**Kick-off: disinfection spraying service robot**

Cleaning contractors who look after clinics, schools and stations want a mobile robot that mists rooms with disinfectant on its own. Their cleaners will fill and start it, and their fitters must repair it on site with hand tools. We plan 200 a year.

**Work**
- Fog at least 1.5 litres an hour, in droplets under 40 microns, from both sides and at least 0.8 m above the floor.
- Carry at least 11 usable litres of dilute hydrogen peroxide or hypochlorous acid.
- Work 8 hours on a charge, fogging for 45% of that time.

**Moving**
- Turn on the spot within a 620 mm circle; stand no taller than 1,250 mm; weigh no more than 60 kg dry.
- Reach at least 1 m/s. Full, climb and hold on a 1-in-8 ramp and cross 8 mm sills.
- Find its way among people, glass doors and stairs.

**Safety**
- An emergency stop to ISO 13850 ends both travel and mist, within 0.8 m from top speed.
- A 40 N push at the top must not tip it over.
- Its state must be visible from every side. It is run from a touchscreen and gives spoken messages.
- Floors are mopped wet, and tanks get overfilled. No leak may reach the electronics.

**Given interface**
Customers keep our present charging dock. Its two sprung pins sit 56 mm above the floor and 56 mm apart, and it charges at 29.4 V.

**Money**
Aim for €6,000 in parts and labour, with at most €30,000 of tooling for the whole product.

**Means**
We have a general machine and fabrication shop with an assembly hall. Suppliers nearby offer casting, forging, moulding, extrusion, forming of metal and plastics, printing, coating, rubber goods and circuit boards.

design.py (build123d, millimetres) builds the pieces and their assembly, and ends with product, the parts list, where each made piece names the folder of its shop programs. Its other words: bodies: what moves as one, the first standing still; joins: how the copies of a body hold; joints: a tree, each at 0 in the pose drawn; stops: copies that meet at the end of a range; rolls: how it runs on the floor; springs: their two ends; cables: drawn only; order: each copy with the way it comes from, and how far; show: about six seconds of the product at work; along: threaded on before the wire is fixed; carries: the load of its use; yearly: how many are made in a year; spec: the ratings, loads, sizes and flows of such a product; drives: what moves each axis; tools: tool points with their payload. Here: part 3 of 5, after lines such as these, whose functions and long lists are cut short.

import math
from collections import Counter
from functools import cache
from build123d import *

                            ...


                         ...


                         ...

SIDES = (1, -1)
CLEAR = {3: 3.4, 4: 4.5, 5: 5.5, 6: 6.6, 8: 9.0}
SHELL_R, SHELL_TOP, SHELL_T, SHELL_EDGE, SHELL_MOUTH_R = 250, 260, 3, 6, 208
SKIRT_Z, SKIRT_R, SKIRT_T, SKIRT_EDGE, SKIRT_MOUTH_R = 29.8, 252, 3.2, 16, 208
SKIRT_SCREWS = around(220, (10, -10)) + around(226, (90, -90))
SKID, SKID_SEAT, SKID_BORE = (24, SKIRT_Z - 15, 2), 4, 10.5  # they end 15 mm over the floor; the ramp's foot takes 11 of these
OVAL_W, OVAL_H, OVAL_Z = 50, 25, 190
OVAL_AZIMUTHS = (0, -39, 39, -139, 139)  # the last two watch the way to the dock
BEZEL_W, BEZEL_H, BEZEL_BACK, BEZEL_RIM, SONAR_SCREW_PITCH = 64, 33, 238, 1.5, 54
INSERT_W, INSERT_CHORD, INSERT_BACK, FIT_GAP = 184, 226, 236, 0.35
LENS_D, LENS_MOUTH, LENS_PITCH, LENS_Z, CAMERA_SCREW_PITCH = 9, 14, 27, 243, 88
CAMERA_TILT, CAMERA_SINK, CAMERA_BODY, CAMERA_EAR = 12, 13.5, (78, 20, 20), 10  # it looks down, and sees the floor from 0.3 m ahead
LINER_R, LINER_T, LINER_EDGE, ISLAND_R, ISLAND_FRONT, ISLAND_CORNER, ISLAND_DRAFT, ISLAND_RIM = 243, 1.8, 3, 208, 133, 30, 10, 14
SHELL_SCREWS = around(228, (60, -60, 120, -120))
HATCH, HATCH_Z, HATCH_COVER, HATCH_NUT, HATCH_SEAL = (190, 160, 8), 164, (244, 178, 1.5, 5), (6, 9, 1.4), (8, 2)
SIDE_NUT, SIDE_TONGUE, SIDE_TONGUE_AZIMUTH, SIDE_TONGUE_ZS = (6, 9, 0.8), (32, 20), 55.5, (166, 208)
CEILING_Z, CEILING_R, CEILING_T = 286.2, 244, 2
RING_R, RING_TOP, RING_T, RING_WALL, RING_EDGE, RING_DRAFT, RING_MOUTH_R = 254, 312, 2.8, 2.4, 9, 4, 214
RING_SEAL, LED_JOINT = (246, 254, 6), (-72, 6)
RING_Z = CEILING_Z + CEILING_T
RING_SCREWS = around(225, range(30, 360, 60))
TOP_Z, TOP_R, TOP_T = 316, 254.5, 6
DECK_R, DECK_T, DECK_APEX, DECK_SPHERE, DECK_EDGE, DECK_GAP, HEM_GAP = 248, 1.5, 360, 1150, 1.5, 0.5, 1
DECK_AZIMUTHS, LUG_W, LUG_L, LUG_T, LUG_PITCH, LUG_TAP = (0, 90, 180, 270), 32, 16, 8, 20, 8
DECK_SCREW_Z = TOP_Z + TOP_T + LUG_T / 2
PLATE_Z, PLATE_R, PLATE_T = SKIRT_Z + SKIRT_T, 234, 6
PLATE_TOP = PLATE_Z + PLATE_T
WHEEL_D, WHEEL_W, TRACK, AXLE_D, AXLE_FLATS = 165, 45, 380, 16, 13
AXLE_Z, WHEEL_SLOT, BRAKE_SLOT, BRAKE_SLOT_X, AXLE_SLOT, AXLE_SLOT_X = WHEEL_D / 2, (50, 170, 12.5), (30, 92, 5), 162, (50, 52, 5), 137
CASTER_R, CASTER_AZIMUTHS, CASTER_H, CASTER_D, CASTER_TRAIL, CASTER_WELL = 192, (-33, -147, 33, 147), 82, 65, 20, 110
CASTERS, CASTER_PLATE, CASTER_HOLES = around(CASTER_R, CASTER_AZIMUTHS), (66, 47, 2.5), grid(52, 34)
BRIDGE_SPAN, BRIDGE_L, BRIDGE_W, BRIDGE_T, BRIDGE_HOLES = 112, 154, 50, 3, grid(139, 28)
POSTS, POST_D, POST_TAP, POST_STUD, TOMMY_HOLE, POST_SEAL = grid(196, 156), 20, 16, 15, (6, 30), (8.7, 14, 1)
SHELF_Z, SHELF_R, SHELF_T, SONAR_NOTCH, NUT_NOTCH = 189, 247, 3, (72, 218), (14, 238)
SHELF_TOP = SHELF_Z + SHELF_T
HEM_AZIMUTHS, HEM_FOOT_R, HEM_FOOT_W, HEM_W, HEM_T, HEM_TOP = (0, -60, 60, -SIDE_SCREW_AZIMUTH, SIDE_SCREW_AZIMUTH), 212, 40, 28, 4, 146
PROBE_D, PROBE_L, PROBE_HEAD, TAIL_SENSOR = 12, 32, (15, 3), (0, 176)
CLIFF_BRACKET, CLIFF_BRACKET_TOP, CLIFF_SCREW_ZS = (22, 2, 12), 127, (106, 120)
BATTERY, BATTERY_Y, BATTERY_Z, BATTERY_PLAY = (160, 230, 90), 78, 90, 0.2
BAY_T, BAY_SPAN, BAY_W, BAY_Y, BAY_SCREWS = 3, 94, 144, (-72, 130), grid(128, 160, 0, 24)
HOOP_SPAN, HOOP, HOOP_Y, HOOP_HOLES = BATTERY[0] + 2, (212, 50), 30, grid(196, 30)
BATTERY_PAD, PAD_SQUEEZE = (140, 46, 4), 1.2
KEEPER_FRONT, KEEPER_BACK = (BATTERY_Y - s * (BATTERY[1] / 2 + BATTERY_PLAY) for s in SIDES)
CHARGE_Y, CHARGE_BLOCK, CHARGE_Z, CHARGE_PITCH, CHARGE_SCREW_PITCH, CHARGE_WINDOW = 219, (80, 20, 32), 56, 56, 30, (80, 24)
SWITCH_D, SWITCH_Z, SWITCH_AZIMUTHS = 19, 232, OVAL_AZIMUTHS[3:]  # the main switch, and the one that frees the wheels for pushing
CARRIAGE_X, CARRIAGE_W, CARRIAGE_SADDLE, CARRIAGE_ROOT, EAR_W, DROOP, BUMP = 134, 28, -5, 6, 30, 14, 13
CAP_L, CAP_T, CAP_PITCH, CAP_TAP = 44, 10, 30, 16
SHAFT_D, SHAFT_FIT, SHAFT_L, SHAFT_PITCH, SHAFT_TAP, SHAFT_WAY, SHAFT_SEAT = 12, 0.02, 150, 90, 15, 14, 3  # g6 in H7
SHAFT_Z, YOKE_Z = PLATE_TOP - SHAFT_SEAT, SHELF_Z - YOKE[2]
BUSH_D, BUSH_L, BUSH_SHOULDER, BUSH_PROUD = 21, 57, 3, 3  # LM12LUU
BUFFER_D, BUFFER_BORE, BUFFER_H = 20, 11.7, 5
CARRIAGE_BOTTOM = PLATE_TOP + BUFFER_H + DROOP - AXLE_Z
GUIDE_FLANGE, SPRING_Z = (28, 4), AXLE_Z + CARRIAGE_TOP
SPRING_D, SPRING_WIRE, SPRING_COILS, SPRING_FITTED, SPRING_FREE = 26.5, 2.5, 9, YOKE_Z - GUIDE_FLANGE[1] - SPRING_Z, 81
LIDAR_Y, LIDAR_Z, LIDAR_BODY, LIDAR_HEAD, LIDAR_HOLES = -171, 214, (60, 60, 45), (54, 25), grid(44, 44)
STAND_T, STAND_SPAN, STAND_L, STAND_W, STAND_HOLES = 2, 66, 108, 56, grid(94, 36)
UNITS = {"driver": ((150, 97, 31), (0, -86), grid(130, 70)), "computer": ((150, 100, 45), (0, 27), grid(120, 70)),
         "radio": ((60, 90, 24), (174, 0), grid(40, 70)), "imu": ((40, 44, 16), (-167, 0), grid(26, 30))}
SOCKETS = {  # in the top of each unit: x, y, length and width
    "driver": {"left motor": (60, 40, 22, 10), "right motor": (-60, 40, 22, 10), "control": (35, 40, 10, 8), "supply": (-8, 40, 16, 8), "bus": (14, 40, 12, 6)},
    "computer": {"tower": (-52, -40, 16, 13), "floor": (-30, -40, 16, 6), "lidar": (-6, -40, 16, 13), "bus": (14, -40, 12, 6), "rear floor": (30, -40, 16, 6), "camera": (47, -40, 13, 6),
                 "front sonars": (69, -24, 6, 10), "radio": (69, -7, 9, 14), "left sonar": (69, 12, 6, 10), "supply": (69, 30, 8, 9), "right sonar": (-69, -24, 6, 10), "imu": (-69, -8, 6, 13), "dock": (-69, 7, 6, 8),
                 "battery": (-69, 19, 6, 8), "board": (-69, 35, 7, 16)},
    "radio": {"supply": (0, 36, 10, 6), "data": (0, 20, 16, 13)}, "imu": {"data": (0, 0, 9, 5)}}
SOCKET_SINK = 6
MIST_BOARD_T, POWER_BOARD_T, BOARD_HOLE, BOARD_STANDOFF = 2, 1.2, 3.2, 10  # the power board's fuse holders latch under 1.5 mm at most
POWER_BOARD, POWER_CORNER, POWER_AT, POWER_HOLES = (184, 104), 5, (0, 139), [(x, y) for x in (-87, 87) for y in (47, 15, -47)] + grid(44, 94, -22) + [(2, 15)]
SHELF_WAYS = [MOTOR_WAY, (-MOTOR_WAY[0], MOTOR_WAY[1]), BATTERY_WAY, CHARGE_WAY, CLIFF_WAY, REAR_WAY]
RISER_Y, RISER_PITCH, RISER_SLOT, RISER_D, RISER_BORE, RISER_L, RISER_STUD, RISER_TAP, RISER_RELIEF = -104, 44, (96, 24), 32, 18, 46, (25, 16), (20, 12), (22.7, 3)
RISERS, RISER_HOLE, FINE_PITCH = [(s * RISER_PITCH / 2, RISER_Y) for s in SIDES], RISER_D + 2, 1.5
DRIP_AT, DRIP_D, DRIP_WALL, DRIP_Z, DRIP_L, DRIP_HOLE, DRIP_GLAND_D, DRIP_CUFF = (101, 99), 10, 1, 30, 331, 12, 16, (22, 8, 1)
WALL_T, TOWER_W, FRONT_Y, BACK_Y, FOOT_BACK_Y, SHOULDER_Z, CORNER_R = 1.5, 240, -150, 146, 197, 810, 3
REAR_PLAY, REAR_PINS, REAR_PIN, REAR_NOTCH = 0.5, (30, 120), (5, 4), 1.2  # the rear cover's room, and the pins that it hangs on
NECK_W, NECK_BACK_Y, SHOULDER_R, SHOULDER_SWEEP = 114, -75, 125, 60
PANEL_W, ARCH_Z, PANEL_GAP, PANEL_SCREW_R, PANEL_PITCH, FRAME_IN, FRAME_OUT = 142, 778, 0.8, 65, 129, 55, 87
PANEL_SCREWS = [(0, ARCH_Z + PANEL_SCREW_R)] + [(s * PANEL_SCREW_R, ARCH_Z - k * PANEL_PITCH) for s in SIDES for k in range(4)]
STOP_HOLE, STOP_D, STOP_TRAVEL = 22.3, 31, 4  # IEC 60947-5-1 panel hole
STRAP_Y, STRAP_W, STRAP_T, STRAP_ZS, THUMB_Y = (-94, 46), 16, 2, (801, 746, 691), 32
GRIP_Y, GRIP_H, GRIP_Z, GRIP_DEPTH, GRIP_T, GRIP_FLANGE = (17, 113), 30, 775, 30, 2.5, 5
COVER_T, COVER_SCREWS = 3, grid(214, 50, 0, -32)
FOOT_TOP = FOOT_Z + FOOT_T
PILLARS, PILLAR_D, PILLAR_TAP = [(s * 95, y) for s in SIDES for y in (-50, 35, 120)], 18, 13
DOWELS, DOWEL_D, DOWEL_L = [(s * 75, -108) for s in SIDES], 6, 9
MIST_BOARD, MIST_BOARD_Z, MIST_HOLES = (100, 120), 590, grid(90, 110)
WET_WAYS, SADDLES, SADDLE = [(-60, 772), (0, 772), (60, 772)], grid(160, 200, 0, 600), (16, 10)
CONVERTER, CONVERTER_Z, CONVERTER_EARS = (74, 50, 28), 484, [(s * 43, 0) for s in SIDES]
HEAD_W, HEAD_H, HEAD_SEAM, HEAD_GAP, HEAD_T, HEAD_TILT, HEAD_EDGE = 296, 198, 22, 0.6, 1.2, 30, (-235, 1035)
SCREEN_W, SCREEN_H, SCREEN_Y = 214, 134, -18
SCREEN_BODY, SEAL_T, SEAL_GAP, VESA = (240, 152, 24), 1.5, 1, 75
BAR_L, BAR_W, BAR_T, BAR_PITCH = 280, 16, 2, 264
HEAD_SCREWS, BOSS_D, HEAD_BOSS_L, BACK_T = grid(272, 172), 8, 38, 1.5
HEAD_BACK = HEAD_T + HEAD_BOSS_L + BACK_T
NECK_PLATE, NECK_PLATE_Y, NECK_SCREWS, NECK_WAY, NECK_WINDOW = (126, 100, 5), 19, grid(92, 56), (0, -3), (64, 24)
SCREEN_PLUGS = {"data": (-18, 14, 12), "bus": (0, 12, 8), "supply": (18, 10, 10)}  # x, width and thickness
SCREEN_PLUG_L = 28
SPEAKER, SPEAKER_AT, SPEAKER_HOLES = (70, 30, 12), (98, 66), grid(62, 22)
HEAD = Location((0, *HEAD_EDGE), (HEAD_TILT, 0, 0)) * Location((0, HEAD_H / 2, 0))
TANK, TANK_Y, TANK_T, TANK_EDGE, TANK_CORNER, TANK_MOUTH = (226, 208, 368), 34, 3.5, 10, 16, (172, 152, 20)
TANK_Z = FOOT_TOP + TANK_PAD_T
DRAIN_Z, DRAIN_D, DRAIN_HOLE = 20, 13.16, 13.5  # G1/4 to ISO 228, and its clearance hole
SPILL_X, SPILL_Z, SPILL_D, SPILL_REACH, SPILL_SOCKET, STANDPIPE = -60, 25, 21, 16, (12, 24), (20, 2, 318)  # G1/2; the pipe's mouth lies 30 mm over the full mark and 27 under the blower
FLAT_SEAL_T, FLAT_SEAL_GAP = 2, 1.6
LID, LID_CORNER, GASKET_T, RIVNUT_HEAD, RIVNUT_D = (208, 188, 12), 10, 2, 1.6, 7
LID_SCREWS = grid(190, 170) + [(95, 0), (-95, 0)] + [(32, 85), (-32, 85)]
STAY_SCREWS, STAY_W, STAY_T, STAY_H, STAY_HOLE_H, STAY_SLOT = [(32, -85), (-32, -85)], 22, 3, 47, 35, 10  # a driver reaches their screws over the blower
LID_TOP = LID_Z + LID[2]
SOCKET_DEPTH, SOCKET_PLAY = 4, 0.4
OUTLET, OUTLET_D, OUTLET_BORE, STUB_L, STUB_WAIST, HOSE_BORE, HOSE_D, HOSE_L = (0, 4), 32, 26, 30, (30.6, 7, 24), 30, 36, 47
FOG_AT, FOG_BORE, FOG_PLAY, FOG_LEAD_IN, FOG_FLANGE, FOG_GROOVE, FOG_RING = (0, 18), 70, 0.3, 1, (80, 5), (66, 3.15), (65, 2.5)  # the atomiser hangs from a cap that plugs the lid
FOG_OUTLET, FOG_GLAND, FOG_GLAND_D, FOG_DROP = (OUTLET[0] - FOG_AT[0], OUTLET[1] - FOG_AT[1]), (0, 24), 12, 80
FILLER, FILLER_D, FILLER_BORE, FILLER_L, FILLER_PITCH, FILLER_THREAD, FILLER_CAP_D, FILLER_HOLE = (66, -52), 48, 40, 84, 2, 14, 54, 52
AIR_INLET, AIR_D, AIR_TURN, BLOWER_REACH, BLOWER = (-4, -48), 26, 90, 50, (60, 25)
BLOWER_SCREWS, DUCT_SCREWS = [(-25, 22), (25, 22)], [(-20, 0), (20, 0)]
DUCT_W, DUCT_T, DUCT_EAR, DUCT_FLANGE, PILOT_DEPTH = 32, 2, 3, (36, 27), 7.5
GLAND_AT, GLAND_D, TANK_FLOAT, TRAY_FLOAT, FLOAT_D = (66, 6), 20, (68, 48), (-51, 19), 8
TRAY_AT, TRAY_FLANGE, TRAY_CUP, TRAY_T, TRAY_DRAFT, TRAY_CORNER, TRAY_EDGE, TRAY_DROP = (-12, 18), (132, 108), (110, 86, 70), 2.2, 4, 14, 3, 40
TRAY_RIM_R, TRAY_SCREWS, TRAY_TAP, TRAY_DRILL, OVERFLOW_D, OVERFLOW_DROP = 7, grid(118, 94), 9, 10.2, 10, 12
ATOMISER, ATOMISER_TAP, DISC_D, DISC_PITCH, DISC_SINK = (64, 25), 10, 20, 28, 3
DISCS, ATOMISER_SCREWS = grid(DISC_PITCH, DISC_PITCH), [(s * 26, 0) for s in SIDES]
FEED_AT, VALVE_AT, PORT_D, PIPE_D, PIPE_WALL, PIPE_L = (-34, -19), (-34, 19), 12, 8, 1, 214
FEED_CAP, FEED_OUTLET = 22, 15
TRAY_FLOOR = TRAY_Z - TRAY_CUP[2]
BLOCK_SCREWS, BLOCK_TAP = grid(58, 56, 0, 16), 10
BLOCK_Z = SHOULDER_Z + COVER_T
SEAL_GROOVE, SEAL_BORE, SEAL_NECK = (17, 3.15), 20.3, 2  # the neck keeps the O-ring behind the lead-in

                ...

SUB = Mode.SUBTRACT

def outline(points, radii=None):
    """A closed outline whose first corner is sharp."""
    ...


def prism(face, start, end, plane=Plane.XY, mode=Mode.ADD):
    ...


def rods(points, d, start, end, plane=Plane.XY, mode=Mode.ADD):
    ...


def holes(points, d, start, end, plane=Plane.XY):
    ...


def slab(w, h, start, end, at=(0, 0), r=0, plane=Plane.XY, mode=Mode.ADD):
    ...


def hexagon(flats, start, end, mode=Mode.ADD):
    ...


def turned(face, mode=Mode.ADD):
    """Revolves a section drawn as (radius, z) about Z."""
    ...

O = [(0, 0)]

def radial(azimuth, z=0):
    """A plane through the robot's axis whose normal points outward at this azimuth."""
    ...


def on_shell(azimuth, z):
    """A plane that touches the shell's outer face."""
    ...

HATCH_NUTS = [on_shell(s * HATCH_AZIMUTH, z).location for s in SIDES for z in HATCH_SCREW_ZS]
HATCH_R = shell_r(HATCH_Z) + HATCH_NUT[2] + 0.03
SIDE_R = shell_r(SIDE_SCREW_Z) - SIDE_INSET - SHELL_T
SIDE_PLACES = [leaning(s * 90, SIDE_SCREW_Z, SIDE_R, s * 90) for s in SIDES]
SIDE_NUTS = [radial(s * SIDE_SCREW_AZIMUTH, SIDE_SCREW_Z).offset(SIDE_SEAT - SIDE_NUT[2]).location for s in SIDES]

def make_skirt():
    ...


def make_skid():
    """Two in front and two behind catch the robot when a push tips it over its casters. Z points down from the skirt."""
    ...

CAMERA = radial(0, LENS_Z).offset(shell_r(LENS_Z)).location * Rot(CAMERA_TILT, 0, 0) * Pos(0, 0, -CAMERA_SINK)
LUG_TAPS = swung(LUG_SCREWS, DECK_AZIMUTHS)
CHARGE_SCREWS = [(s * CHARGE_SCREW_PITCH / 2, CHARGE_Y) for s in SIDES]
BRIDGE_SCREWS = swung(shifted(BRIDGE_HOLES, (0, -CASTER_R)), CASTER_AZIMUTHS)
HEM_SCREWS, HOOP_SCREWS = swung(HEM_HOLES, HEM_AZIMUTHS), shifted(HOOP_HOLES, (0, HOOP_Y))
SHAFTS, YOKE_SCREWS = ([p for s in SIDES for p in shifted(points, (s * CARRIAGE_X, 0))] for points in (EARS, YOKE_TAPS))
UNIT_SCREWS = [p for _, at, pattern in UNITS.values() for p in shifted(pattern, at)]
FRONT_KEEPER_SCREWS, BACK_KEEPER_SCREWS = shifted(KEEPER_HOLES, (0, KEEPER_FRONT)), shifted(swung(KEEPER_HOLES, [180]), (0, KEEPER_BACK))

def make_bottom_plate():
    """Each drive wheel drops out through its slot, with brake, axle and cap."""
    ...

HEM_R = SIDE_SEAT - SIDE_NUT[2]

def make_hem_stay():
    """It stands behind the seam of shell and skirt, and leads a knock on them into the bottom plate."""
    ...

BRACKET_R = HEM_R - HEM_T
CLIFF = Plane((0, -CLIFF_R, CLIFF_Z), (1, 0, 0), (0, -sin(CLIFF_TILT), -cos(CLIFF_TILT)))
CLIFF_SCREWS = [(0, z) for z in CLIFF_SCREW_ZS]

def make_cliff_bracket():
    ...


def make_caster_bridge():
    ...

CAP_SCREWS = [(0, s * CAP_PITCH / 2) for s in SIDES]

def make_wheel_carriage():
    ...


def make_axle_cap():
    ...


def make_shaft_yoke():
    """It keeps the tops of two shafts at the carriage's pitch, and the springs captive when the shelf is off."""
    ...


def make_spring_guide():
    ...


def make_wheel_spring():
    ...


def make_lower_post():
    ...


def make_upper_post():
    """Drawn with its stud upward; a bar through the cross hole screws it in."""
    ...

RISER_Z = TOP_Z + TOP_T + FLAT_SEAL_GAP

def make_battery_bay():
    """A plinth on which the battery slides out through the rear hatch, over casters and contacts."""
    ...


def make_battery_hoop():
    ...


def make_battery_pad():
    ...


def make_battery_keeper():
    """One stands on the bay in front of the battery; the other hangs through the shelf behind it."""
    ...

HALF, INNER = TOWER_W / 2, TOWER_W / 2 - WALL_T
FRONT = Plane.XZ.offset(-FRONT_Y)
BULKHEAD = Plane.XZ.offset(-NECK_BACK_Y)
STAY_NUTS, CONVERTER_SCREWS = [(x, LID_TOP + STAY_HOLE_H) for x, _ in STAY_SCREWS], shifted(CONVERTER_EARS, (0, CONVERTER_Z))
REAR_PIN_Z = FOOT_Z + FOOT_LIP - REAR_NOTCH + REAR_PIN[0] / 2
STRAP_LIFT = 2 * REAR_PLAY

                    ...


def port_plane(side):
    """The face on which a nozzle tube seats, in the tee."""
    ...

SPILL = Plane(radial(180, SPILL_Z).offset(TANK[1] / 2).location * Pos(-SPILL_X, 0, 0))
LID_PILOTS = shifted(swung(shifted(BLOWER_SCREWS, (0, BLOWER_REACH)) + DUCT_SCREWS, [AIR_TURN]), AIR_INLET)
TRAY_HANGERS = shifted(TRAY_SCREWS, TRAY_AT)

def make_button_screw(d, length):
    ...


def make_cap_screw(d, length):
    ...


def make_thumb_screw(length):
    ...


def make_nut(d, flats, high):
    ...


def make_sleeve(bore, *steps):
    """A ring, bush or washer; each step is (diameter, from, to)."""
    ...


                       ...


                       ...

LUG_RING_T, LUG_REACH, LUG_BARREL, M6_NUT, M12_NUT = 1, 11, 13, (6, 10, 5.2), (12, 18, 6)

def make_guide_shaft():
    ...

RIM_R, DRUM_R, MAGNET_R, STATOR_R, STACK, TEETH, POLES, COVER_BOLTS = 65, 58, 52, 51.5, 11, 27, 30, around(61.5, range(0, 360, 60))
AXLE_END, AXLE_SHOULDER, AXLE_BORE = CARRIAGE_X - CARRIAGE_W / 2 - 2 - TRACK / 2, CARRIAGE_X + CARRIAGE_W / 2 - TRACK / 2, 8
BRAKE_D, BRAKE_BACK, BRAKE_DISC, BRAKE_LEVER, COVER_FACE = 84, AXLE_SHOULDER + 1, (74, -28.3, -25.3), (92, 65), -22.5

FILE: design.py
INNER_BEARING, OUTER_BEARING = (17, 35, -21, -11), (15, 32, 9, 18)  # 6003-2RS and 6002-2RS: bore, outside, from, to


@cache
def make_motor_axle():
    with BuildPart() as axle:
        rods(O, AXLE_D, AXLE_END, INNER_BEARING[2])
        rods(O, INNER_BEARING[0], *INNER_BEARING[2:])
        rods(O, 21, INNER_BEARING[3], OUTER_BEARING[2])
        rods(O, OUTER_BEARING[0], *OUTER_BEARING[2:])
        for s in SIDES:
            slab(AXLE_D, 4, AXLE_END, AXLE_SHOULDER, (0, s * (AXLE_FLATS / 2 + 2)), mode=SUB)
        holes(O, AXLE_BORE, AXLE_END, -3)
        holes([(0, -7)], 6, 0, -12, Plane.XZ)
    return axle.part


@cache
def make_motor_stator():
    with BuildPart() as stator:
        with BuildSketch():
            Circle(STATOR_R)
            with PolarLocations(STATOR_R, TEETH, 180 / TEETH):
                Rectangle(6, 2, mode=SUB)
            Circle(STATOR_R - 2, mode=SUB)
            with PolarLocations(42, TEETH):
                Rectangle(17, 4)
            Circle(35)
            Circle(31, mode=SUB)
        extrude(amount=STACK, both=True)
        rods(O, 62, -1.5, 1.5)
        rods(O, 27, -3, 6)
        holes(around(22, range(0, 360, 60)), 11, -1.5, 1.5)
        holes(O, 21, -3, 6)
    return stator.part


@cache
def make_motor_winding():
    with BuildPart() as winding:
        with BuildSketch(Plane.XY.offset(-STACK - 3.5)):
            Circle(STATOR_R - 3)
            Circle(36, mode=SUB)
        extrude(amount=2 * STACK + 7)
        with PolarLocations(42, TEETH):
            Box(15, 4, 2 * STACK, mode=SUB)
        with PolarLocations(43, TEETH, 180 / TEETH):
            Box(12, 1, 2 * STACK + 7, mode=SUB)
    return winding.part


@cache
def make_hall_board():
    with BuildPart() as board:
        rods(O, 2 * STATOR_R - 2, -STACK - 5, -STACK - 3.5)
        holes(O, 62, -STACK - 5, -STACK - 3.5)
        prism(outline([(0, 0), (70, 35), (0, 90), (-70, 35)]), -STACK - 5, -STACK - 3.5, mode=Mode.INTERSECT)
        for azimuth in (140, 180, 220):
            slab(4, 3, STATOR_R - 2.7, STATOR_R - 1.2, plane=radial(azimuth, -STACK - 2))
    return board.part


@cache
def make_motor_magnets():
    with BuildPart() as rotor:
        with BuildSketch():
            Circle(DRUM_R)
            Circle(MAGNET_R, mode=SUB)
            with PolarLocations(MAGNET_R, POLES):
                Rectangle(6, 1, mode=SUB)
        extrude(amount=STACK, both=True)
    return rotor.part


@cache
def make_motor_drum():
    seat, z = OUTER_BEARING[1] / 2, OUTER_BEARING[3]
    with BuildPart() as drum:
        turned(outline([(0, 22), (0, z + 1), (seat - 3, z + 1), (seat - 3, z), (seat, z), (seat, OUTER_BEARING[2]), (seat + 5, OUTER_BEARING[2]), (seat + 8, z), (DRUM_R, z), (DRUM_R, -z), (RIM_R, -z), (RIM_R, 22)]))
        holes(COVER_BOLTS, 4, -z, -z + 10)
    return drum.part


@cache
def make_motor_cover():
    seat, z = INNER_BEARING[1] / 2, -OUTER_BEARING[3]
    with BuildPart() as cover:
        turned(outline([(9, COVER_FACE), (seat + 8, COVER_FACE), (seat + 9, z - 3), (RIM_R, z - 3), (RIM_R, z), (DRUM_R, z), (DRUM_R, z + 2), (DRUM_R - 3, z + 2), (DRUM_R - 3, z), (seat + 7, z), (seat + 5, INNER_BEARING[3]),
                        (seat, INNER_BEARING[3]), (seat, INNER_BEARING[2]), (seat - 3, INNER_BEARING[2]), (seat - 3, -21.5), (9, -21.5)]))
        holes(COVER_BOLTS, 4, z - 3, z)
    return cover.part


@cache
def make_brake_body():
    """Coil, springs and armature, keyed to the axle. The lever latches it open if the battery is dead or out."""
    (d, start, end), (reach, angle) = BRAKE_DISC, BRAKE_LEVER
    with BuildPart() as body:
        rods(O, BRAKE_D, BRAKE_BACK, COVER_FACE - 0.5)
        slab(reach, 8, BRAKE_BACK + 3, BRAKE_BACK + 6, (reach / 2, 0), 4, Plane.XY.rotated((0, 0, angle)))
        holes(O, d + 2, start - 0.2, end + 0.2)
        holes(O, 44, end, COVER_FACE)
        holes(O, AXLE_D, BRAKE_BACK, start)
    return body.part


def make_brake_disc(): return make_sleeve(18, BRAKE_DISC, (40, BRAKE_DISC[2], COVER_FACE))


@cache
def make_motor_bolt():
    with BuildPart() as bolt:
        rods(O, 4, -11, 0)
        rods(O, 6.5, 0, 2)
        hexagon(2.5, 0.5, 2, SUB)
    return bolt.part


def make_inner_ring(bearing): return make_sleeve(bearing[0], (bearing[0] + 5.5, *bearing[2:]))
def make_outer_ring(bearing): return make_sleeve(bearing[0] + 5.7, (bearing[1], *bearing[2:]))


@cache
def make_tyre():
    with BuildPart() as tyre:
        turned(outline([(RIM_R, -WHEEL_W / 2), (AXLE_Z, -WHEEL_W / 2), (AXLE_Z, WHEEL_W / 2), (RIM_R, WHEEL_W / 2)], [10, 10, 0]))
        for z in (-6, 6):
            turned(outline([(AXLE_Z - 1.5, z - 1), (AXLE_Z, z - 1), (AXLE_Z, z + 1), (AXLE_Z - 1.5, z + 1)]), SUB)
    return tyre.part


# ---------------------------------------------------------------- other bought units unless they are part of the skin
CASTER_AXLE = (CASTER_TRAIL, CASTER_D / 2 - CASTER_H)


@cache
def make_caster_plate():
    with BuildPart() as plate:
        slab(*CASTER_PLATE[:2], 0, -CASTER_PLATE[2], r=6)
        rods(O, 36, 0, -6.5)
        rods(O, 10, 0, -11.1)
        rods(O, 16, -11.1, -13)
        holes(CASTER_HOLES, CLEAR[5], 0, -CASTER_PLATE[2])
    return plate.part


@cache
def make_caster_fork():
    y, z = CASTER_AXLE
    with BuildPart() as fork:
        rods(O, 38, -6.5, -11)
        for s in SIDES:
            prism(outline([(-13, -11), (y - 5, z - 7), (y + 9, z - 7), (13, -11)], [6, 6, 0]), s * 10.5, s * 13, Plane.YZ)
        rods([(y, z)], 6, -15, 15, Plane.YZ)
        holes(O, 10.1, -6.5, -11)
    return fork.part


@cache
def make_caster_wheel():
    with BuildPart() as wheel:
        turned(outline([(3.05, -10), (CASTER_D / 2, -10), (CASTER_D / 2, 10), (3.05, 10)], [4, 4, 0]))
    return wheel.part


BATTERY_SOCKET, BATTERY_SOCKET_Z = (26, 12, 34), 54


@cache
def make_battery():
    """Its power and data plugs sit in a boss on the rear face."""
    (w, d, h), (boss_w, boss_d, boss_h) = BATTERY, BATTERY_SOCKET
    with BuildPart() as battery:
        slab(w, d, 0, h)
        fillet(battery.edges(), 4)
        slab(boss_w, boss_h, -d / 2, -d / 2 - boss_d, (5 + (boss_w - w) / 2, BATTERY_SOCKET_Z), 2, Plane.XZ)
    return battery.part


@cache
def make_unit(name):
    """A boxed electronic unit with keyed sockets on top and tapped holes underneath; the big ones have cooling fins."""
    (w, d, h), _, pattern = UNITS[name]
    with BuildPart() as unit:
        slab(w, d, 0, h, r=3)
        if h > 30:
            with Locations((0, 10 if name == "computer" else -10, h)), GridLocations(10, 0, 13, 1):
                Box(6, d - 36, 12, mode=SUB)
        for x, y, *size in SOCKETS[name].values():
            slab(*size, h - SOCKET_SINK, h, (x, y), 1, mode=SUB)
        holes(pattern, 4, 0, 7)
    return unit.part


@cache
def make_converter():
    with BuildPart() as converter:
        slab(*CONVERTER[:2], 0, CONVERTER[2], r=3)
        slab(2 * CONVERTER_EARS[0][0] + 12, 14, 0, EAR_T, r=7)
        with Locations((0, 0, CONVERTER[2])), GridLocations(8, 0, 6, 1):
            Box(5, CONVERTER[1], 10, mode=SUB)
        holes(CONVERTER_EARS, CLEAR[4], 0, EAR_T)
    return converter.part


LIDAR_SOCKET_Z = 37


@cache
def make_lidar():
    with BuildPart() as lidar:
        slab(*LIDAR_BODY[:2], 0, LIDAR_BODY[2], r=5)
        with Locations((0, 0, LIDAR_BODY[2])):
            Cone(LIDAR_HEAD[0] / 2, LIDAR_HEAD[0] / 2 - 3, LIDAR_HEAD[1], align=(Align.CENTER, Align.CENTER, Align.MIN))
        slab(16, 9, SOCKET_SINK - LIDAR_BODY[1] / 2, -LIDAR_BODY[1] / 2, (0, LIDAR_SOCKET_Z), 1, Plane.XZ, SUB)
        holes(LIDAR_HOLES, 3, 0, 6)
    return lidar.part


SONAR_D, EAR_T = 14, 3


@cache
def make_depth_camera():
    """Z runs along its view, from its seat in the insert."""
    w, h, d = CAMERA_BODY
    with BuildPart() as camera:
        slab(w, h, 0, -d, (0, (CAMERA_EAR - h) / 2), 4)
        slab(CAMERA_SCREW_PITCH + 8, CAMERA_EAR, 0, -EAR_T, r=CAMERA_EAR / 2)
        rods([(x, 0) for x in (-LENS_PITCH, 0, LENS_PITCH)], LENS_D - 0.6, 0, 7)
        holes([(s * CAMERA_SCREW_PITCH / 2, 0) for s in SIDES], CLEAR[3], 0, -EAR_T)
    return camera.part


@cache
def make_sonar():
    rim = BEZEL_RIM + FIT_GAP
    with BuildPart() as sonar:
        slab(SONAR_SCREW_PITCH - 6, 26, 0, -SONAR_D, r=3)
        slab(SONAR_SCREW_PITCH + 8, 10, 0, -EAR_T, r=5)
        slab(OVAL_W - 2 * rim, OVAL_H - 2 * rim, 0, shell_r(OVAL_Z) - BEZEL_BACK - 1, r=(OVAL_H - 2 * rim) / 2)
        holes([(s * SONAR_SCREW_PITCH / 2, 0) for s in SIDES], CLEAR[3], 0, -EAR_T)
    return sonar.part


@cache
def make_stack(*steps):
    """A round part; each step is (diameter, from, to)."""
    with BuildPart() as part:
        for d, start, end in steps:
            rods(O, d, start, end)
    return part.part


SWITCH_BACK, STOP_BACK, SOCKET_STUD, SOCKET_BARREL, PLUG_TOP, POWER_PLUG_D, DATA_PLUG_D = 28, 42, 8, (5, 14), 46, 16, 12
LED_STRIP, GLAND_THREAD = (236, 242, 14), 15


def make_switch(): return make_stack((SWITCH_D, -SWITCH_BACK, 0), (22, 0, 1.5), (15, 1.5, 2.5))
def make_probe(): return make_stack((PROBE_D, -PROBE_L, 0), (PROBE_HEAD[0], 0, PROBE_HEAD[1]))
def make_level_switch(length, float_d): return make_stack((FLOAT_D, 0, LID[2] + 10), (13, -3, 0), (FLOAT_D - 1, -length, -3), (float_d, 3 - length, 19 - length))
def make_tray_valve(): return make_sleeve(4, (PORT_D, 0, 8), (21, -34, 0))
def make_drip_gland(): return make_sleeve(DRIP_D, (DRIP_GLAND_D, -8, 0), (21, 0, 4), (19, 4, 22))
def make_cable_gland(): return make_sleeve(9, (GLAND_D, -GLAND_THREAD, 0), (26, 0, 5), (23, 5, 20))

def make_cap_gland(): return make_sleeve(3.5, (FOG_GLAND_D, -8, 0), (17, 0, 4), (15, 4, 18))
def make_mist_hose(): return make_sleeve(HOSE_BORE, (HOSE_D, 0, HOSE_L))
def make_ring_seal(): return make_sleeve(2 * RING_SEAL[0], (2 * RING_SEAL[1], -RING_SEAL[2], 0))


@cache
def make_led_strip():
    inner, outer, h = LED_STRIP
    with BuildPart() as led:
        add(make_sleeve(2 * inner, (2 * outer, -h, 0)))
        slab(LED_JOINT[1], 2 * h, inner - 1, outer, plane=radial(LED_JOINT[0]), mode=SUB)
    return led.part


@cache
def make_panel_socket(d):
    with BuildPart() as socket:
        rods(O, RISER_TAP[0], -SOCKET_STUD, 0)
        hexagon(24, 0, SOCKET_BARREL[0] - 1)
        rods(O, d, SOCKET_BARREL[0] - 1, SOCKET_BARREL[1])
    return socket.part


@cache
def make_plug(d):
    start, end = SOCKET_BARREL
    with BuildPart() as plug:
        rods(O, d + 5, start, end + 6)
        rods(O, d + 2, end + 6, PLUG_TOP)
        holes(O, d, start, end)
    return plug.part


@cache
def make_pipe_gland():
    """Its cap turns the feed sideways, deep under the level in the tray."""
    with BuildPart() as gland:
        rods(O, 17, -20, 0)
        rods(O, PORT_D, 0, FEED_CAP)
        holes(O, PIPE_D, -20, 0)
        holes(O, PIPE_D - 2, 0, FEED_OUTLET + 4)
        holes([(0, FEED_OUTLET)], PIPE_D - 2, -PORT_D, PORT_D, Plane.XZ)
    return gland.part


@cache
def make_stop_body():
    with BuildPart() as body:
        rods(O, 28, 0, 6)
        rods(O, 22, -STOP_BACK, 0)
        holes(O, 14.1, -STOP_TRAVEL - 4, 6)
    return body.part


@cache
def make_stop_mushroom():
    r = STOP_D / 2
    with BuildPart() as knob:
        turned(outline([(0, -4), (7, -4), (7, 6 + STOP_TRAVEL + 0.2), (r, 6 + STOP_TRAVEL + 0.2), (r, 21), (0, 23)], [0, 0, 1, 3, 0]))
    return knob.part


SCREEN_FACE = -HEAD_T - SEAL_GAP
SCREEN_BACK = SCREEN_FACE - SCREEN_BODY[2]


@cache
def make_touchscreen():
    """Drawn with its three plugs mated; they stand in the neck's window."""
    with BuildPart() as screen:
        slab(*SCREEN_BODY[:2], SCREEN_FACE, SCREEN_BACK, r=4)
        slab(SCREEN_W - 1, SCREEN_H - 1, SCREEN_FACE, -0.2, r=2)
        for x, w, t in SCREEN_PLUGS.values():
            slab(w, t, SCREEN_BACK, SCREEN_BACK - SCREEN_PLUG_L, (x, NECK_WAY[1] - SCREEN_Y), 2)
        holes(grid(VESA, VESA), 4, SCREEN_BACK, SCREEN_BACK + 8)
    return screen.part


@cache
def make_speaker():
    with BuildPart() as speaker:
        slab(*SPEAKER[:2], 0, SPEAKER[2], r=4)
        slab(46, 22, 0, 2, r=11, mode=SUB)
        holes(SPEAKER_HOLES, 3, 0, 7)
    return speaker.part


@cache
def make_blower():
    d, h = BLOWER
    with BuildPart() as blower:
        rods(O, d, 0, h)
        slab(DUCT_W, d / 2, 0, h, (0, -d / 4))
        for x, y in BLOWER_SCREWS:
            prism(outline([(0, 0), (x + math.copysign(4, x), y - 10), (x + math.copysign(4, x), y + 4), (x / 2, y + 4)], [0, 3, 0]), 0, EAR_T)
        holes(O, d - 6, 2, h - 2)
        holes(O, 38, h - 2, h)
        slab(DUCT_W - 2 * DUCT_T, d / 2, 2, h - 2, (0, -d / 4), mode=SUB)
        rods(O, 22, 2, h - 6)
        with Locations((0, 0, 2)), PolarLocations(17, 17):
            Box(14, 1, h - 8, align=(Align.CENTER, Align.CENTER, Align.MIN))
        holes(BLOWER_SCREWS, CLEAR[3], 0, EAR_T)
    return blower.part


@cache
def make_atomiser():
    """The potted driver hangs just over the tray's floor, in the liquid that cools it."""
    d, h = ATOMISER
    with BuildPart() as atomiser:
        rods(O, d, 0, h)
        fillet(atomiser.edges().sort_by(Axis.Z)[0], 2)
        holes(DISCS, DISC_D, h - DISC_SINK - 1.2, h)
        holes(ATOMISER_SCREWS, 4, h - ATOMISER_TAP, h)
    return atomiser.part


PUMP, PUMP_SOCKET, PUMP_INTAKE = (44, 36, 38), 10, (20, 2)


@cache
def make_pump():
    """It draws from the tank's floor, between its feet; z = 0 is the floor of its outlet socket."""
    with BuildPart() as pump:
        slab(*PUMP[:2], -PUMP[2], 0, r=8)
        rods(O, PIPE_D + 4, 0, PUMP_SOCKET)
        hexagon(14, 2, PUMP_SOCKET)
        holes(O, PIPE_D, 0, PUMP_SOCKET)
        holes(O, PIPE_D - 2, 8 - PUMP[2], 0)
        holes(O, 10, -PUMP[2], 8 - PUMP[2])
        slab(PUMP_INTAKE[0], PUMP[1], -PUMP[2], PUMP_INTAKE[1] - PUMP[2], mode=SUB)
    return pump.part


@cache
def make_drain_cock():
    with BuildPart() as cock:
        rods(O, DRAIN_D, -12, 0)
        hexagon(19, 0, 26)
        rods(O, 9, 26, 42)
        slab(22, 6, 9, 17, (0, 14), 2, Plane.YZ)
        holes(O, 7, -12, 10)
        holes(O, 7, 16, 42)
    return cock.part


@cache
def make_drain_nut():
    """A back nut whose elbow dips to the tank's floor, so that a hose on the cock siphons it empty."""
    dip = DRAIN_Z - TANK_T - 1.5
    with BuildPart() as nut:
        hexagon(16, 0, 5)
        rods(O, 16, -14, 0)
        rods([(0, -8)], 10, 0, dip, Plane.XZ)
        holes(O, DRAIN_D, -12, 5)
        holes([(0, -8)], 7, 0, dip, Plane.XZ)
    return nut.part


@cache
def make_overflow_nut():
    """A back nut with an upright socket for the standpipe; z = 0 bears on the tank's wall."""
    (d, wall, _), (floor, mouth), axis = STANDPIPE, SPILL_SOCKET, [(0, -SPILL_REACH)]
    with BuildPart() as nut:
        hexagon(27, -4, 0)
        rods(O, d + 3, -SPILL_REACH, 0)
        rods(axis, d + 4, -mouth, floor + 1, Plane.XZ)
        holes(O, SPILL_D, -8, 0)
        holes(O, 14, -SPILL_REACH, 0)
        holes(axis, d - 2 * wall, -mouth, floor - 2 * wall, Plane.XZ)
        holes(axis, d, -mouth, -floor, Plane.XZ)
    return nut.part


@cache
def make_overflow_valve():
    """It is shut against the blower's 5 mbar, and opens under 100 mm of liquid; its outlet points down into the pan."""
    with BuildPart() as valve:
        rods(O, SPILL_D, -12, 0)
        hexagon(27, 0, 8)
        rods(O, 22, 8, 32)
        rods([(0, 22)], 16, 0, 16, Plane.XZ)
        holes(O, 12, -12, 10)
        holes([(0, 22)], 12, -6, 16, Plane.XZ)
    return valve.part


@cache
def make_hose_clip():
    with BuildPart() as clip:
        rods(O, HOSE_D + 1.6, 0, 9)
        rods([(HOSE_D / 2 + 4, 4.5)], 8, -9, 9, Plane.XZ)
        holes(O, HOSE_D, 0, 9)
    return clip.part


STRAINER_RIM = 1


@cache
def make_strainer():
    with BuildPart() as strainer:
        turned(outline([(0, -45), (16, -45), (19, 0), (FILLER_D / 2 - 1.5, 0), (FILLER_D / 2 - 1.5, STRAINER_RIM), (18, STRAINER_RIM), (15, -44), (0, -44)]))
        holes(around(9, range(0, 360, 60)) + O, 5, -45, -44)
    return strainer.part


@cache
def make_filler_cap():
    """z = 0 is the face that seats on the strainer's rim."""
    top = 9
    with BuildPart() as cap:
        rods(O, FILLER_CAP_D, -12, top)
        holes(O, FILLER_D, -12, 0)
        holes(O, FILLER_CAP_D - 6, 2.5, top)
        slab(FILLER_CAP_D - 4, 5, 2.5, top)
    return cap.part


# ---------------------------------------------------------------- where the copies stand
def up(points, z, plane=Plane.XY):
    """Places at the points, z above the plane and looking the way it does."""
    return [plane.location * Pos(x, y, z) for x, y in points]


def down(points, z, plane=Plane.XY):
    return [at * Rot(180, 0, 0) for at in up(points, z, plane)]


def each(outer, inner):
    return [a * b for a in outer for b in inner]


def outward(side, x, y, z):
    """Z points out of this side of the robot, X toward its back."""
    return Plane((side * x, y, z), (0, 1, 0), (side, 0, 0)).location


CARRIAGES = [Pos(s * CARRIAGE_X, 0, AXLE_Z) for s in SIDES]
SWIVELS = [Rot(0, 0, a) * Pos(0, -CASTER_R, CASTER_H) for a in CASTER_AZIMUTHS]
MOTORS = [Plane((s * TRACK / 2, 0, AXLE_Z), (0, s, 0), (s, 0, 0)).location for s in SIDES]
OVALS = [radial(a, OVAL_Z).offset(BEZEL_BACK).location for a in OVAL_AZIMUTHS]
STAYS = [Rot(0, 0, a) for a in HEM_AZIMUTHS]
SWITCHES = [on_shell(a, SWITCH_Z).location for a in SWITCH_AZIMUTHS]
CHARGE = radial(180, CHARGE_Z).offset(CHARGE_Y).location
CONTACTS = [CHARGE * Pos(s * CHARGE_PITCH / 2, 0, 0) for s in SIDES]
RISER_TOPS = up(RISERS, RISER_Z + RISER_L)
STRAPS = [outward(s, HALF, THUMB_Y, z) for s in SIDES for z in STRAP_ZS]
STOP = FRONT.location * Pos(0, ARCH_Z, 0)
POWER = Pos(*POWER_AT, SHELF_Z + BOARD_STANDOFF)
MIST = BULKHEAD.location * Pos(0, MIST_BOARD_Z, BOARD_STANDOFF)
LID_FACE, TRAY = Plane((0, TANK_Y, LID_TOP)), Plane((*on_tank(TRAY_AT), TRAY_FLOOR))
FOG_CAP, AIR = LID_FACE.location * Pos(*FOG_AT), LID_FACE.location * Pos(*AIR_INLET) * Rot(0, 0, AIR_TURN)
FOGGER = FOG_CAP * Pos(0, 0, -LID[2] - FOG_DROP - ATOMISER[1])
OVERFLOW = Pos(0, TANK_Y, TANK_Z) * SPILL.location
PORTS = [Pos(0, 0, BLOCK_Z) * port_plane(s).location for s in SIDES]
FACE = Plane(HEAD)
BAR_ROWS = [(0, SCREEN_Y + s * VESA / 2) for s in SIDES]
BAR_BOSSES = grid(BAR_PITCH, VESA, 0, SCREEN_Y)
BAR_BOSS_L, BACK_INSIDE = -SCREEN_BACK - HEAD_T, BACK_T - HEAD_BACK
PIPE_Z = TANK_Z + TANK_T + 2 + PUMP[2]
DRAIN = Pos(0, TANK_Y, TANK_Z) * radial(180, DRAIN_Z).offset(TANK[1] / 2).location
FEED = on_tank(shifted([FEED_AT], TRAY_AT)[0])
FILLER_TOP, STUB_Z = LID_TOP - SOCKET_DEPTH + FILLER_L, LID_TOP + FOG_FLANGE[1] - SOCKET_DEPTH
HOSE_Z = STUB_Z + STUB_WAIST[1] + 1

AT = {
    "Caster bridge": each(SWIVELS, up(O, PLATE_TOP - CASTER_H)),
    "Bridge screw": up(BRIDGE_SCREWS, PLATE_TOP + BRIDGE_T),
    "Caster nut": each(SWIVELS, up(CASTER_HOLES, BRIDGE_T)),
    "Caster plate": SWIVELS,
    "Caster fork": up(CASTERS, CASTER_H),
    "Caster wheel": each(up(CASTERS, CASTER_H), [Pos(0, *CASTER_AXLE) * Rot(0, 90, 0)]),
    "Caster screw": each(SWIVELS, down(CASTER_HOLES, -CASTER_PLATE[2])),
    "Hem stay": each(STAYS, up(O, PLATE_TOP)),
    "Hem screw": up(HEM_SCREWS, PLATE_TOP + HEM_T),
    "Cliff bracket": STAYS,
    "Cliff screw": each(STAYS, down(CLIFF_SCREWS, BRACKET_R - CLIFF_BRACKET[1], Plane.XZ)),
    "Cliff sensor": each(STAYS, [CLIFF.location]) + down([TAIL_SENSOR], PLATE_Z),
    "Cliff nut": each(STAYS, down(O, -CLIFF_BRACKET[1], CLIFF)) + up([TAIL_SENSOR], PLATE_TOP),
    "Ultrasonic sensor": OVALS,
    "Nozzle tube": PORTS,
    "Wheel carriage": CARRIAGES,
    "Linear bush": up(SHAFTS, AXLE_Z + CARRIAGE_BOTTOM + BUSH_SHOULDER),
    "Axle cap": each(CARRIAGES, down(O, -AXLE_FLATS / 2)),
    "Axle screw": each(CARRIAGES, down(CAP_SCREWS, -AXLE_FLATS / 2 - CAP_T)),
    "Guide shaft": up(SHAFTS, SHAFT_Z),
    "Lower shaft screw": down(SHAFTS, PLATE_Z),
    "Shaft yoke": each(CARRIAGES, up(O, YOKE_Z - AXLE_Z)),
    "Upper shaft screw": up(SHAFTS, SHELF_Z),
    "Yoke screw": up(YOKE_SCREWS, SHELF_TOP),
    "Droop buffer": up(SHAFTS, PLATE_TOP),
    "Bump buffer": up(SHAFTS, SPRING_Z + BUSH_PROUD + BUMP),
    "Wheel spring": up(SHAFTS, SPRING_Z),
    "Spring guide": up(SHAFTS, SPRING_Z + SPRING_FITTED),
    "Motor bolt": each(MOTORS, down(COVER_BOLTS, -21)),
    "Bay screw": up(BAY_SCREWS, PLATE_TOP + BAY_T),
    "Hoop screw": up(HOOP_SCREWS, PLATE_TOP + BAY_T),
    "Battery keeper": up([(0, KEEPER_FRONT)], BATTERY_Z) + down([(0, KEEPER_BACK)], SHELF_TOP + BAY_T),
    "Bay nut": down(FRONT_KEEPER_SCREWS, BATTERY_Z - BAY_T),
    "Keeper screw": up(FRONT_KEEPER_SCREWS, BATTERY_Z + BAY_T),
    "Battery screw": up(BACK_KEEPER_SCREWS, SHELF_TOP + BAY_T),
    "Lower post": up(POSTS, PLATE_TOP),
    "Lower post screw": down(POSTS, PLATE_Z),
    "Upper post": down(POSTS, TOP_Z),
    "Post seal": up(POSTS, TOP_Z + TOP_T),
    "Upper post screw": up(POSTS, TOP_Z + TOP_T + POST_SEAL[2]),
    "Skirt screw": down(SKIRT_SCREWS[2:], SKIRT_Z),
    "Skid": down(SKIRT_SCREWS[:2] + CHARGE_SCREWS, SKIRT_Z),
    "Skid screw": down(SKIRT_SCREWS[:2], SKIRT_Z - SKID_SEAT),
    "Charge block screw": down(CHARGE_SCREWS, SKIRT_Z - SKID_SEAT),  # they hold the rear skids too
    "Charge contact": each(CONTACTS, up(O, CHARGE_BLOCK[1] / 2)),
    "Contact nut": each(CONTACTS, down(O, -CHARGE_BLOCK[1] / 2)),
    "Ring terminal": each(CONTACTS, up(O, -CHARGE_BLOCK[1] / 2 - M6_NUT[2] - LUG_RING_T)),
    "Terminal nut": each(CONTACTS, down(O, -CHARGE_BLOCK[1] / 2 - M6_NUT[2] - LUG_RING_T)),
    "Shelf grommet": up(SHELF_WAYS, SHELF_Z),
    "Shelf nut": down(shifted(STAND_HOLES, (0, LIDAR_Y)) + BACK_KEEPER_SCREWS, SHELF_Z),
    "Power standoff": each([POWER], up(POWER_HOLES, -BOARD_STANDOFF)),
    "Power board screw": each([POWER], up(POWER_HOLES, POWER_BOARD_T)),
    "Unit screw": down(UNIT_SCREWS, SHELF_Z),
    "Stand screw": up(shifted(STAND_HOLES, (0, LIDAR_Y)), SHELF_TOP + STAND_T),
    "Lidar screw": down(shifted(LIDAR_HOLES, (0, LIDAR_Y)), LIDAR_Z - STAND_T),
    "Shell spacer": up(SHELL_SCREWS, SHELF_TOP),
    "Spacer screw": down(SHELL_SCREWS, SHELF_Z),
    "Shell screw": up(SHELL_SCREWS, SHELL_TOP + LINER_T),
    "Switch nut": each(SWITCHES, up(O, -SHELL_T - 3.33)),
    "Hatch nut": HATCH_NUTS,
    "Hatch screw": each(HATCH_NUTS, up(O, HATCH_R - shell_r(HATCH_Z) + HATCH_COVER[2])),
    "Side cover nut": SIDE_NUTS,
    "Side cover screw": each(SIDE_NUTS, up(O, SIDE_R + SHELL_T - HEM_R + 0.02)),
    "Cover tongue": [place * Pos(0, 0, z) * Rot(0, 0, s * SIDE_TONGUE_AZIMUTH) for s, place in zip(SIDES, SIDE_PLACES) for z in SIDE_TONGUE_ZS],
    "Sensor bezel": [Rot(0, 0, a) for a in OVAL_AZIMUTHS],
    "Sonar screw": each(OVALS, down([(s * SONAR_SCREW_PITCH / 2, 0) for s in SIDES], -EAR_T)),
    "Camera screw": each([CAMERA], down([(s * CAMERA_SCREW_PITCH / 2, 0) for s in SIDES], -EAR_T)),
    "Ring spacer": up(RING_SCREWS, RING_Z + RING_T),
    "Ring screw": down(RING_SCREWS, CEILING_Z),
    "Deck lug": [Pos(0, 0, TOP_Z + TOP_T) * Rot(0, 0, a) for a in DECK_AZIMUTHS],
    "Lug screw": up(LUG_TAPS, TOP_Z + TOP_T + LUG_T),
    "Deck screw": [radial(a, DECK_SCREW_Z).offset(DECK_R).location for a in DECK_AZIMUTHS],
    "Tower pillar": up(PILLARS, TOP_Z + TOP_T),
    "Locating pillar": up(DOWELS, TOP_Z + TOP_T),
    "Pillar screw": down(PILLARS + DOWELS, TOP_Z),
    "Tower screw": up(PILLARS, FOOT_TOP),
    "Riser": up(RISERS, RISER_Z),
    "Riser seal": up(RISERS, TOP_Z + TOP_T),
    "Riser nut": down(RISERS, TOP_Z),
    "Strap": STRAPS,
    "Thumb screw": each(STRAPS, up(O, STRAP_LIFT + STRAP_T)),
    "Side nut": each(STRAPS, down(O, REAR_PLAY - WALL_T)),
    "Rear side": [Pos(s * (HALF + REAR_PLAY - WALL_T / 2), 0, 0) for s in SIDES],
    "Cover pin": [outward(s, INNER + REAR_PLAY, y, REAR_PIN_Z) for s in SIDES for y in REAR_PINS],
    "Hand recess": [outward(s, INNER + REAR_PLAY, sum(GRIP_Y) / 2, GRIP_Z) for s in SIDES],
    "Panel nut": down(PANEL_SCREWS, -2 * WALL_T, FRONT),
    "Panel screw": up(PANEL_SCREWS, 0, FRONT),
    "Ledge nut": down(COVER_SCREWS, SHOULDER_Z - WALL_T),
    "Cover screw": up(COVER_SCREWS, SHOULDER_Z + COVER_T),
    "Bulkhead grommet": up(WET_WAYS, 0, BULKHEAD),
    "Cable saddle": up(SADDLES, WALL_T, BULKHEAD),
    "Mist standoff": each([MIST], up(MIST_HOLES, -BOARD_STANDOFF)),
    "Mist board screw": each([MIST], up(MIST_HOLES, MIST_BOARD_T)),
    "Converter nut": down(CONVERTER_SCREWS, 0, BULKHEAD),
    "Converter screw": up(CONVERTER_SCREWS, WALL_T + EAR_T, BULKHEAD),
    "Stay nut": up(STAY_NUTS, WALL_T, BULKHEAD),
    "Stay screw": down(STAY_NUTS, -STAY_T, BULKHEAD),
    "Tank stay": up([(x, NECK_BACK_Y) for x, _ in STAY_SCREWS], LID_TOP),
    "Rivet nut": up(LID_SCREWS + STAY_SCREWS, -LID[2], LID_FACE),
    "Lid screw": up(LID_SCREWS, 0, LID_FACE),
    "Stay lid screw": up(STAY_SCREWS, STAY_T, LID_FACE),
    "Blower screw": up(LID_PILOTS, EAR_T, LID_FACE),
    "Tray spacer": up(TRAY_HANGERS, -LID[2] - TRAY_DROP, LID_FACE),
    "Tray screw": down(TRAY_SCREWS, TRAY_CUP[2] - TRAY_T, TRAY),
    "Atomiser disc": each([FOGGER], up(DISCS, ATOMISER[1] - DISC_SINK - 1.2)),
    "Atomiser spacer": each([FOG_CAP], down(ATOMISER_SCREWS, -LID[2])),
    "Atomiser screw": each([FOG_CAP], up(ATOMISER_SCREWS, FOG_FLANGE[1])),
    "Tray nut": up([FEED_AT, VALVE_AT], TRAY_T, TRAY),
    "Level seal": up([TANK_FLOAT, TRAY_FLOAT], -LID[2] - FLAT_SEAL_GAP, LID_FACE),
    "Level nut": up([TANK_FLOAT, TRAY_FLOAT], 0, LID_FACE),
    "Hose clip": [at * Rot(0, 0, 135) for z in (3, HOSE_L - 11) for at in up([on_tank(OUTLET)], HOSE_Z + z)],
    "Mist stub": up([on_tank(OUTLET)], STUB_Z) + down([on_tank(OUTLET)], BLOCK_Z + SOCKET_DEPTH),
    "Block screw": down(BLOCK_SCREWS, SHOULDER_Z),
    "Nozzle seal": each(PORTS, up(O, -SEAL_NECK - SEAL_GROOVE[1] / 2)),
    "Head boss": up(HEAD_SCREWS, BACK_INSIDE, FACE),
    "Head screw": down(HEAD_SCREWS, -HEAD_BACK, FACE),
    "Screen bar": up(BAR_ROWS, SCREEN_BACK - BAR_T, FACE),
    "Bar boss": up(BAR_BOSSES, SCREEN_BACK, FACE),
    "Bar screw": down(BAR_BOSSES + grid(VESA, VESA, 0, SCREEN_Y), SCREEN_BACK - BAR_T, FACE),
    "Neck screw": up(shifted(NECK_SCREWS, (0, NECK_PLATE_Y)), BACK_INSIDE, FACE),
    "Speaker screw": down(shifted(SPEAKER_HOLES, SPEAKER_AT), -HEAD_BACK, FACE),
}

if __name__ == "__main__":
    assembly = Compound(children=[
        Pos(0, 0, PLATE_Z) * make_bottom_plate(),  # Bottom plate-1
        *[at * make_caster_bridge() for at in AT["Caster bridge"]],  # Caster bridge
        *[at * make_button_screw(5, 8) for at in AT["Bridge screw"]],  # Bridge screw
        *[at * make_caster_nut() for at in AT["Caster nut"]],  # Caster nut
        *[at * make_caster_plate() for at in AT["Caster plate"]],  # Caster plate
        *[at * make_caster_fork() for at in AT["Caster fork"]],  # Caster fork
        *[at * make_caster_wheel() for at in AT["Caster wheel"]],  # Caster wheel
        *[at * make_button_screw(5, 8) for at in AT["Caster screw"]],  # Caster screw
        *[at * make_hem_stay() for at in AT["Hem stay"]],  # Hem stay
        *[at * make_button_screw(5, 10) for at in AT["Hem screw"]],  # Hem screw
        *[at * make_cliff_bracket() for at in AT["Cliff bracket"]],  # Cliff bracket
        *[at * make_button_screw(4, 6) for at in AT["Cliff screw"]],  # Cliff screw
        *[at * make_probe() for at in AT["Cliff sensor"]],  # Cliff sensor
        *[at * make_nut(*M12_NUT) for at in AT["Cliff nut"]],  # Cliff nut
        *[at * make_wheel_carriage() for at in AT["Wheel carriage"]],  # Wheel carriage
        *[at * make_sleeve(SHAFT_D + SHAFT_FIT, (BUSH_D - 0.03, 0, BUSH_L)) for at in AT["Linear bush"]],  # Linear bush
        *[at * make_axle_cap() for at in AT["Axle cap"]],  # Axle cap
        *[at * make_cap_screw(6, 25) for at in AT["Axle screw"]],  # Axle screw
        *[at * make_guide_shaft() for at in AT["Guide shaft"]],  # Guide shaft
        *[at * make_button_screw(6, 16) for at in AT["Lower shaft screw"]],  # Lower shaft screw
        *[at * make_shaft_yoke() for at in AT["Shaft yoke"]],  # Shaft yoke
        *[at * make_button_screw(6, 12) for at in AT["Upper shaft screw"]],  # Upper shaft screw
        *[at * make_button_screw(5, 12) for at in AT["Yoke screw"]],  # Yoke screw
        *[at * make_sleeve(BUFFER_BORE, (BUFFER_D, 0, BUFFER_H)) for at in AT["Droop buffer"]],  # Droop buffer
        *[at * make_sleeve(BUFFER_BORE, (BUFFER_D, 0, BUFFER_H)) for at in AT["Bump buffer"]],  # Bump buffer
        *[at * make_wheel_spring() for at in AT["Wheel spring"]],  # Wheel spring
        *[at * make_spring_guide() for at in AT["Spring guide"]],  # Spring guide
        *[at * make_motor_axle() for at in MOTORS],  # Motor axle
        *[at * make_motor_stator() for at in MOTORS],  # Motor stator
        *[at * make_motor_winding() for at in MOTORS],  # Motor winding
        *[at * make_hall_board() for at in MOTORS],  # Motor Hall board
        *[at * make_inner_ring(INNER_BEARING) for at in MOTORS],  # Cover bearing inner ring
        *[at * make_outer_ring(INNER_BEARING) for at in MOTORS],  # Cover bearing outer ring
        *[at * make_inner_ring(OUTER_BEARING) for at in MOTORS],  # Drum bearing inner ring
        *[at * make_outer_ring(OUTER_BEARING) for at in MOTORS],  # Drum bearing outer ring
        *[at * make_motor_magnets() for at in MOTORS],  # Motor rotor
        *[at * make_motor_drum() for at in MOTORS],  # Motor drum
        *[at * make_motor_cover() for at in MOTORS],  # Motor cover
        *[at * make_motor_bolt() for at in AT["Motor bolt"]],  # Motor bolt
        *[at * make_tyre() for at in MOTORS],  # Tyre
        *[at * make_brake_body() for at in MOTORS],  # Brake body

        *[at * make_brake_disc() for at in MOTORS],  # Brake disc
        Pos(0, 0, PLATE_TOP) * make_battery_bay(),  # Battery bay-1
        *[at * make_clinch_nut() for at in AT["Bay nut"]],  # Bay nut
        Pos(0, BATTERY_Y, BATTERY_Z) * make_battery(),  # Battery-1
        *[at * make_battery_keeper() for at in AT["Battery keeper"]],  # Battery keeper
        *[at * make_button_screw(4, 10) for at in AT["Keeper screw"]],  # Keeper screw
        *[at * make_thumb_screw(10) for at in AT["Battery screw"]],  # Battery screw
        Pos(0, HOOP_Y, BATTERY_Z + BATTERY[2] - PAD_SQUEEZE) * make_battery_pad(),  # Battery pad-1
        Pos(0, HOOP_Y, PLATE_TOP) * make_battery_hoop(),  # Battery hoop-1
        *[at * make_button_screw(5, 8) for at in AT["Hoop screw"]],  # Hoop screw
        *[at * make_button_screw(5, 8) for at in AT["Bay screw"]],  # Bay screw
        *[at * make_lower_post() for at in AT["Lower post"]],  # Lower post
        *[at * make_button_screw(8, 20) for at in AT["Lower post screw"]],  # Lower post screw
        *[at * make_upper_post() for at in AT["Upper post"]],  # Upper post
        *[at * make_sleeve(POST_SEAL[0], (POST_SEAL[1], 0, POST_SEAL[2])) for at in AT["Post seal"]],  # Post seal
        *[at * make_button_screw(8, 20) for at in AT["Upper post screw"]],  # Upper post screw
        Location() * make_skirt(),  # Skirt-1
        *[at * make_button_screw(5, 8) for at in AT["Skirt screw"]],  # Skirt screw
        *[at * make_skid() for at in AT["Skid"]],  # Skid
